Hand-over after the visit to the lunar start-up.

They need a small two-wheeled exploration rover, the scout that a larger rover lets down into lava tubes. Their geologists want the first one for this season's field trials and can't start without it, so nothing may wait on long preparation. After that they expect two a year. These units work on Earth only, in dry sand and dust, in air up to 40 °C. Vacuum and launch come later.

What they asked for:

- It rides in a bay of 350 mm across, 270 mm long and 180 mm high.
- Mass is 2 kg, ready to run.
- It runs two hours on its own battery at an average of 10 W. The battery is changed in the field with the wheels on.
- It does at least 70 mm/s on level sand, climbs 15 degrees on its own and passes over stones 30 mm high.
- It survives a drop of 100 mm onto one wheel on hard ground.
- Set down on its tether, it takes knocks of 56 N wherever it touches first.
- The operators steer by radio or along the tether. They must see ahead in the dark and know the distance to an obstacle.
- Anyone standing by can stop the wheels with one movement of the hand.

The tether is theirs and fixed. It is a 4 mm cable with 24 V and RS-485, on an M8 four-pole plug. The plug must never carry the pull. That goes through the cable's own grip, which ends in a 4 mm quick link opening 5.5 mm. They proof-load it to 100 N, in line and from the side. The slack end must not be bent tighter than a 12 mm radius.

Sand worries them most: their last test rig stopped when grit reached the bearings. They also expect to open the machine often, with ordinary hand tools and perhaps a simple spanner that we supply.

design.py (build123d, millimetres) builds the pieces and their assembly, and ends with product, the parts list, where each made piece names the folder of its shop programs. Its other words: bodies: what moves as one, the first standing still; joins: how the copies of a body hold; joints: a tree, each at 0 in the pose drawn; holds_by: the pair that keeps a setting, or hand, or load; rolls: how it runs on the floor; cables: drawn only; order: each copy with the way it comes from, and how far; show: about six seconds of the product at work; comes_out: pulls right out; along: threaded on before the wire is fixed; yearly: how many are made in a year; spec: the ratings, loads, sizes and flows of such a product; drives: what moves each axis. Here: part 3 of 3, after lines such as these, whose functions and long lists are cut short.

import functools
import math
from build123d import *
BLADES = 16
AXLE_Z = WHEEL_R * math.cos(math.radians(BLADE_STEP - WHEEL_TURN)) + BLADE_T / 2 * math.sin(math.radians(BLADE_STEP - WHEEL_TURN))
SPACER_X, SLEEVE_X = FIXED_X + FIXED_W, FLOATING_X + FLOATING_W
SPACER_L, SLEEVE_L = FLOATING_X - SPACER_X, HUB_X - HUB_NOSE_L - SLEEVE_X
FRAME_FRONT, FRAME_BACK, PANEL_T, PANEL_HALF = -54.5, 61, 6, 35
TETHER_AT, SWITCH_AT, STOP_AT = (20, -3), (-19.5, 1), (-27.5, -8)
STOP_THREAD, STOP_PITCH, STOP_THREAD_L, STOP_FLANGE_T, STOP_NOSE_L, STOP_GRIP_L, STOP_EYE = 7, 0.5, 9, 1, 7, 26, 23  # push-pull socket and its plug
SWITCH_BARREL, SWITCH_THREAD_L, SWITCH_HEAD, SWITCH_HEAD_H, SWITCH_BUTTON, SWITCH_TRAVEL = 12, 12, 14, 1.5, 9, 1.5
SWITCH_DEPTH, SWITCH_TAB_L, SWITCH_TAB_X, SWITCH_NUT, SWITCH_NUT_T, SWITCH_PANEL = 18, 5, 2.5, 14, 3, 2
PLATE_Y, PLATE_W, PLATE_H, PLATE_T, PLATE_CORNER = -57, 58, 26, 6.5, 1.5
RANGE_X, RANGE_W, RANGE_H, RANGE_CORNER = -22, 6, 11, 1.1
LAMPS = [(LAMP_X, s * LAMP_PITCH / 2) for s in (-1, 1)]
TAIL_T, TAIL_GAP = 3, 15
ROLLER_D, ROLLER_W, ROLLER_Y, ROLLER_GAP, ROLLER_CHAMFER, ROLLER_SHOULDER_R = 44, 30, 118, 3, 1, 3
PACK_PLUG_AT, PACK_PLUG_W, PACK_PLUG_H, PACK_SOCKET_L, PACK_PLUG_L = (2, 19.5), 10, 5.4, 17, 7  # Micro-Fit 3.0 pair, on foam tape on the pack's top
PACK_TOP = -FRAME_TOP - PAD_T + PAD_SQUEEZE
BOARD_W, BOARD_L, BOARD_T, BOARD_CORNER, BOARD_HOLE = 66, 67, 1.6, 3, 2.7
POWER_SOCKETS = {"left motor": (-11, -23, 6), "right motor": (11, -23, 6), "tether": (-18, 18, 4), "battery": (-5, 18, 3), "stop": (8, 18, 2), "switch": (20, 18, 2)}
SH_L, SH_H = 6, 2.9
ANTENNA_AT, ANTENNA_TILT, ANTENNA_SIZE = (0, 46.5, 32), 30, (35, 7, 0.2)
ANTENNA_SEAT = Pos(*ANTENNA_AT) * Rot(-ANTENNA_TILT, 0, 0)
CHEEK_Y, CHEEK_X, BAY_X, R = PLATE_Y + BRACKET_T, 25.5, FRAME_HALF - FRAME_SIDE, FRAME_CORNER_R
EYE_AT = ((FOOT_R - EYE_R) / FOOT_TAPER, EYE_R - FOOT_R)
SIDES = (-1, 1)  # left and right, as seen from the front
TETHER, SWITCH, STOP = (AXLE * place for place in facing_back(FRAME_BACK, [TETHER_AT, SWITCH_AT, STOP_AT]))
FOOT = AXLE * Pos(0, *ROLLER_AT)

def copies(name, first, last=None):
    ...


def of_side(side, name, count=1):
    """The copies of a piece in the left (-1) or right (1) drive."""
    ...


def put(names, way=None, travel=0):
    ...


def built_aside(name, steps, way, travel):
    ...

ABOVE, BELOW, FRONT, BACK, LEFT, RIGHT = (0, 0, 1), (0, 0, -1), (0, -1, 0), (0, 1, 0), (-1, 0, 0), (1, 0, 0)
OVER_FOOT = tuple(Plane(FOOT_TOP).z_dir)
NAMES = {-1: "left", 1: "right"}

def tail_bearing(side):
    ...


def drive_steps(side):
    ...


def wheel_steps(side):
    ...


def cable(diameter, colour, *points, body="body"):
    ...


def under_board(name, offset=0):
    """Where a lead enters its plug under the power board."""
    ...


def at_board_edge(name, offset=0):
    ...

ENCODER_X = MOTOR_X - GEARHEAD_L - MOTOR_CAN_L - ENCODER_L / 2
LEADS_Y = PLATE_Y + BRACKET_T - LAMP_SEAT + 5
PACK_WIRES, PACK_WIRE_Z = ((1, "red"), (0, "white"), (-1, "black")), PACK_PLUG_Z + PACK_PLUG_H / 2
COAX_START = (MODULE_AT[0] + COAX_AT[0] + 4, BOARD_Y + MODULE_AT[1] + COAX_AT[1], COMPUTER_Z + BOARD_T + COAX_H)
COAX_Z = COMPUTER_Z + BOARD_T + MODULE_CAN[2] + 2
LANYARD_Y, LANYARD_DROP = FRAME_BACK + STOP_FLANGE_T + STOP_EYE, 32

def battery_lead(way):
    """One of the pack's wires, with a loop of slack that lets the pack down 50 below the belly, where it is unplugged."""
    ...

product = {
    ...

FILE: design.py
    # Screws in metal and the hub caps are set with a thread locker that can be undone; it is not listed as a join
    "joins": [
        *[[insert, "Upper shell-1", "press"] for insert in copies("Shell insert", 1, 8)],  # knurled, and sunk in hot
        *[[name, *of_side(side, holder), "glue"] for side in SIDES for name in of_side(side, "Blade", BLADES) for holder in ("Rim band", "Hub")],
        *[[*of_side(side, "Lip seal"), *of_side(side, "Bearing carrier"), "press"] for side in SIDES],
        *[[*of_side(side, "Hub housing"), *of_side(side, "Hub"), "glue"] for side in SIDES],
        *[[strip, "Lower shell-1", "glue"] for strip in copies("Front seam gasket", 1, 2) + copies("Rear seam gasket", 1, 2)],
        ["Hatch gasket-1", "Battery cradle-1", "glue"],
        ["Nose gasket-1", "Camera bracket-1", "glue"],
        ["Panel gasket-1", "Frame-1", "glue"],
        ["Antenna-1", "Upper shell-1", "glue"],
        *[[*of_side(side, "Carrier gasket"), *of_side(side, "Bearing carrier"), "glue"] for side in SIDES],
        *[["Socket pad-1", name, "glue"] for name in ("Battery pack-1", "Pack socket-1")],
        *[[name, "Sensor plate-1", "glue"] for name in ("Camera window-1", "Range sensor-1")],
        *[[lamp, "Camera bracket-1", "glue"] for lamp in copies("Lamp", 1, 2)],
        *[[pad, "Frame-1", "glue"] for pad in copies("Battery pad", 1, 2)],
        *[[plug, "Power board-1", "solder"] for plug in copies("Motor plug", 1, 2) + copies("Switch plug", 1, 2) + ["Tether plug-1", "Battery plug-1", "Stack header-1"]],
        *[[plug, "Computer board-1", "solder"] for plug in ["Sensor plug-1", "Lamp plug-1", "Camera plug-1", "Stack socket-1", "Radio module-1"]],
    ],
    "joints": [
        *[{"name": f"{NAMES[side]} wheel", "type": "hinge", "on": "body", "moves": f"{NAMES[side]} wheel", "at": [side * (SPACER_X + SPACER_L / 2), 0, AXLE_Z], "axis": [1, 0, 0]}
          for side in SIDES],
        {"name": "tail roller", "type": "hinge", "on": "body", "moves": "tail roller", "at": [0, ROLLER_Y, ROLLER_D / 2], "axis": [1, 0, 0]},
        {"name": "main switch", "type": "slide", "on": "body", "moves": "switch button", "at": list((SWITCH * Pos(0, 0, SWITCH_HEAD_H)).position), "axis": list(FRONT),
         "range": [0, SWITCH_TRAVEL], "holds_by": ["Switch button-1", "Main switch-1"]},
        {"name": "stop", "type": "slide", "on": "body", "moves": "stop plug", "at": list(STOP.position), "axis": list(BACK),
         "range": [0, STOP_NOSE_L + 1], "comes_out": True, "holds_by": ["Stop plug-1", "Stop socket-1"]},
    ],
    "drives": [{"joint": f"{NAMES[side]} wheel", "by": of_side(side, "Gearmotor") + of_side(side, "Gearmotor shaft"), "rated": 1.0, "peak": 1.5, "speed": 72, "brake": False}
               for side in SIDES],
    "rolls": {"along": list(FRONT), "wheels": [[f"{NAMES[side]} wheel", *of_side(side, "Blade", BLADES)] for side in SIDES] + [["tail roller", *copies("Tail roller", 1, 2)]]},

    # Rails: pack 11.1 V, through a 2 A fuse and the main switch; the pack has its own protection circuit.
    # Tether 24 V, through a 1 A fuse and a blocking diode to the charger, which gives 12.6 V, 1 A ahead of the switch and watches the pack's thermistor.
    # Motor rail 11.1 V, 0.9 A, through the stop plug. Logic 5 V, 1 A from the step-down converter; 3.3 V, 0.6 A from the computer board's regulator.
    # Each motor: a DRV8870 bridge limited to 0.44 A, by its six-core lead, which also feeds the encoder (3.3 V) and takes A and B to the controller.
    # Camera: SPI and I2C by the flat cable. Range sensor: I2C by its four-core lead. Lamps: 5 V, 20 mA each, by two wires from a low-side switch.
    # Tether: power and RS-485 by the four-core lead; a TVS array clamps the pair ahead of the line driver.
    # Pack: plus, thermistor and minus by three wires, through a latching pair that comes out with the hatch.
    # Antenna: by its coaxial lead from the radio module's U.FL socket, with a loop that lets the upper shell lift 50.
    # There are no brakes and no fans.
    "cables": [
        *[cable(2.6, "grey", ((side * ENCODER_X, -8, -6), FRONT), under_board(f"{NAMES[side]} motor")) for side in SIDES],
        *[cable(1.3, colour, *battery_lead(way)) for way, colour in PACK_WIRES],
        *[cable(1.3, colour, ((PACK_PLUG_AT[0] - PACK_SOCKET_L, PACK_PLUG_AT[1] - 3 * way, PACK_WIRE_Z), LEFT),
                ((PACK_PLUG_AT[0] - PACK_SOCKET_L - 6, PACK_PLUG_AT[1] - 3 * way, PACK_TOP - 0.4), BELOW)) for way, colour in PACK_WIRES],
        cable(2.6, "black", ((TETHER_AT[0], FRAME_BACK - 15, TETHER_AT[1]), FRONT), ((8, 34.5, -3), LEFT), ((-7, 31, -3), (-1, -0.8, 0)), under_board("tether")),
        *[cable(1.3, colour, ((SWITCH_AT[0] + pin * SWITCH_TAB_X, FRAME_BACK - SWITCH_DEPTH - SWITCH_TAB_L, SWITCH_AT[1]), FRONT),
                ((-8, 29 + pin, 3), RIGHT), ((10, 27 + pin, 0), (1, -0.4, 0)), under_board("switch", pin)) for pin, colour in ((-1, "red"), (1, "orange"))],
        *[cable(1.3, colour, ((STOP_AT[0] + 1.2 * pin, FRAME_BACK - STOP_THREAD_L - 3, STOP_AT[1]), FRONT), ((-18, 41 + pin, -6.5), RIGHT), ((-2, 40 + pin, -6.5), RIGHT),
                ((POWER_SOCKETS["stop"][0] + pin, 30, -6.5), FRONT), under_board("stop", pin)) for pin, colour in ((-1, "orange"), (1, "yellow"))],
        cable(1.5, "red", *[((STOP_AT[0] + x, LANYARD_Y, STOP_AT[1] - drop), way) for x, drop, way in (
            (0, 0, LEFT), (-4, 0, LEFT), (-11, 9, BELOW), (0, LANYARD_DROP, RIGHT), (11, 9, ABOVE), (4, 0, LEFT), (0, 0, LEFT))], body="stop plug"),  # the stop's lanyard
        cable(1.13, "black", (COAX_START, RIGHT), ((18, 18, COAX_Z), FRONT), ((4, 8, COAX_Z), LEFT), ((-7, 19, COAX_Z), BACK), ((0, 36, ANTENNA_AT[2]), BACK),
              (tuple((ANTENNA_SEAT * Pos(0, -2, -0.9)).position), BACK)),
        cable(0.8, "white", at_board_edge("camera"), ((0, CHEEK_Y + BOARD_T + SH_H / 2, 8), BELOW)),
        cable(1.4, "grey", at_board_edge("range"), ((-19, -39, 13), BELOW), ((RANGE_X, PLATE_Y + SH_L, 0), FRONT)),
        *[cable(0.8, colour, at_board_edge("lamps", pin), ((19 + 1.5 * pin, -39, 16), BELOW), ((LAMPS[lamp][0] + leg, LEADS_Y, LAMPS[lamp][1]), FRONT))
          for lamp, leg, pin, colour in ((0, -1.25, -2, "red"), (0, 1.25, -1, "black"), (1, -1.25, 1, "black"), (1, 1.25, 2, "red"))],
    ],
    "order": [
        put("Frame-1"), put("Panel gasket-1", BACK, 8),
        put("Tail root-1", BACK, 10), put(copies("Root screw", 1, 2), FRONT, 15),
        put("Tether socket-1", BACK, 22), put("Tether socket nut-1", FRONT, 14),
        put(["Main switch-1", "Switch button-1"], BACK, 25), {"put": ["Switch nut-1"], "path": [[0, -12.5, 0], [2, 0, 0], [0, -6, 0]]}, put("Stop socket-1", BACK, 14),
        *[step for side in SIDES for step in drive_steps(side)],
        *built_aside("sensor head", [
            put("Camera bracket-1"), put("Nose gasket-1", FRONT, 5), put("Camera lens-1", FRONT, 10), put(copies("Lamp", 1, 2), BACK, 15),
            put("Camera board-1", BACK, 5), put(copies("Camera screw", 1, 2), BACK, 10),
            put("Focus screw-1", ABOVE, 8),  # the lens is turned by its bare head with the camera running, and then locked
            *built_aside("face", [put("Sensor plate-1"), put("Camera window-1", BACK, 8), put("Range sensor-1", BACK, 8)], FRONT, 12),
            put(copies("Plate screw", 1, 4), BACK, 14)], FRONT, 15),
        put(copies("Nose screw", 1, 2), BELOW, 10),
        *built_aside("power", [put("Power board-1"), put(copies("Motor plug", 1, 2) + copies("Switch plug", 1, 2) + ["Tether plug-1", "Battery plug-1"], BELOW, 5),
                               put("Stack header-1", ABOVE, 5)], ABOVE, 15),
        put(copies("Standoff", 1, 4), ABOVE, 10),
        *built_aside("computer", [put("Computer board-1"), put(["Sensor plug-1", "Lamp plug-1", "Camera plug-1", "Radio module-1"], ABOVE, 5),
                                  put("Stack socket-1", BELOW, 5)], ABOVE, 10),
        put(copies("Board screw", 1, 4), ABOVE, 8),
        put(copies("Battery pad", 1, 2), BELOW, 5),
        *built_aside("lid", [put("Upper shell-1"), put(copies("Shell insert", 1, 8), BELOW, 25), put("Antenna-1", BELOW, 40)], ABOVE, 40),
        *built_aside("belly", [put("Lower shell-1"), put(copies("Front seam gasket", 1, 2) + copies("Rear seam gasket", 1, 2), ABOVE, 8)], BELOW, 45),
        put(copies("Shell screw", 1, 4), BELOW, 60), put(copies("Shoulder screw", 1, 4), BELOW, 40),
        put(copies("Lashing lug", 1, 2), BACK, 5), put(copies("Lug screw", 1, 4), BACK, 14),
        *built_aside("tail", [
            put("Tail foot-1"),
            *built_aside("roller spindle", [put("Roller housing-1"), put(tail_bearing(-1), LEFT, 8), put("Roller axle-1", RIGHT, 50), put(tail_bearing(1), RIGHT, 16)], RIGHT, 40),
            put("Tail frame-1", LEFT, 25), put(copies("Tail screw", 4, 5), LEFT, 25), put("Tail frame-2", RIGHT, 25), put(copies("Tail screw", 9, 10), RIGHT, 25),
            *[put(of_side(side, piece), (side, 0, 0), 24) for side in SIDES for piece in ("Tail roller", "Roller screw")],
            put("Tether clamp-1", OVER_FOOT, 130), put(copies("Clamp screw", 1, 2), OVER_FOOT, 135)], BACK, 30),
        put(copies("Tail screw", 1, 3), LEFT, 10), put(copies("Tail screw", 6, 8), RIGHT, 10),
        *[step for side in SIDES for step in wheel_steps(side)],
        *built_aside("battery", [put("Battery cradle-1"), put("Hatch gasket-1", ABOVE, 5), put("Battery pack-1", ABOVE, 25),
                                 put("Socket pad-1", ABOVE, 5), put(["Pack socket-1", "Pack plug-1"], ABOVE, 5)], BELOW, 35),
        put(copies("Cradle screw", 1, 4), BELOW, 35),
        put("Stop plug-1", BACK, 16),
    ],
    "show": [
        {"move": {"main switch": SWITCH_TRAVEL}, "seconds": 0.4},
        {"move": {"roll": 200}, "seconds": 2.5},
        {"light": True, "seconds": 0.8},
        {"move": {"roll": 400}, "seconds": 2.5},
    ],
    "spec": {
        "grams": 2000,
        "volts": 11.1, "watts": 10, "run_hours": 2,
        "loads": [*[{"on": "Tail foot-1", "newtons": 100, "way": list(way), "at": list((FOOT * Pos(0, *EYE_AT)).position)} for way in (BACK, RIGHT)],
                  *[{"joint": f"{NAMES[side]} wheel", "newton_metres": 1.5} for side in SIDES],
                  {"on": "Tail frame-2", "newtons": 56, "way": [-1, 0, 0], "at": [TAIL_GAP / 2 + TAIL_T, 124, AXLE_Z + 76]},
                  {"on": "Tail roller-1", "newtons": 56, "way": list(ABOVE)}],
    },
}
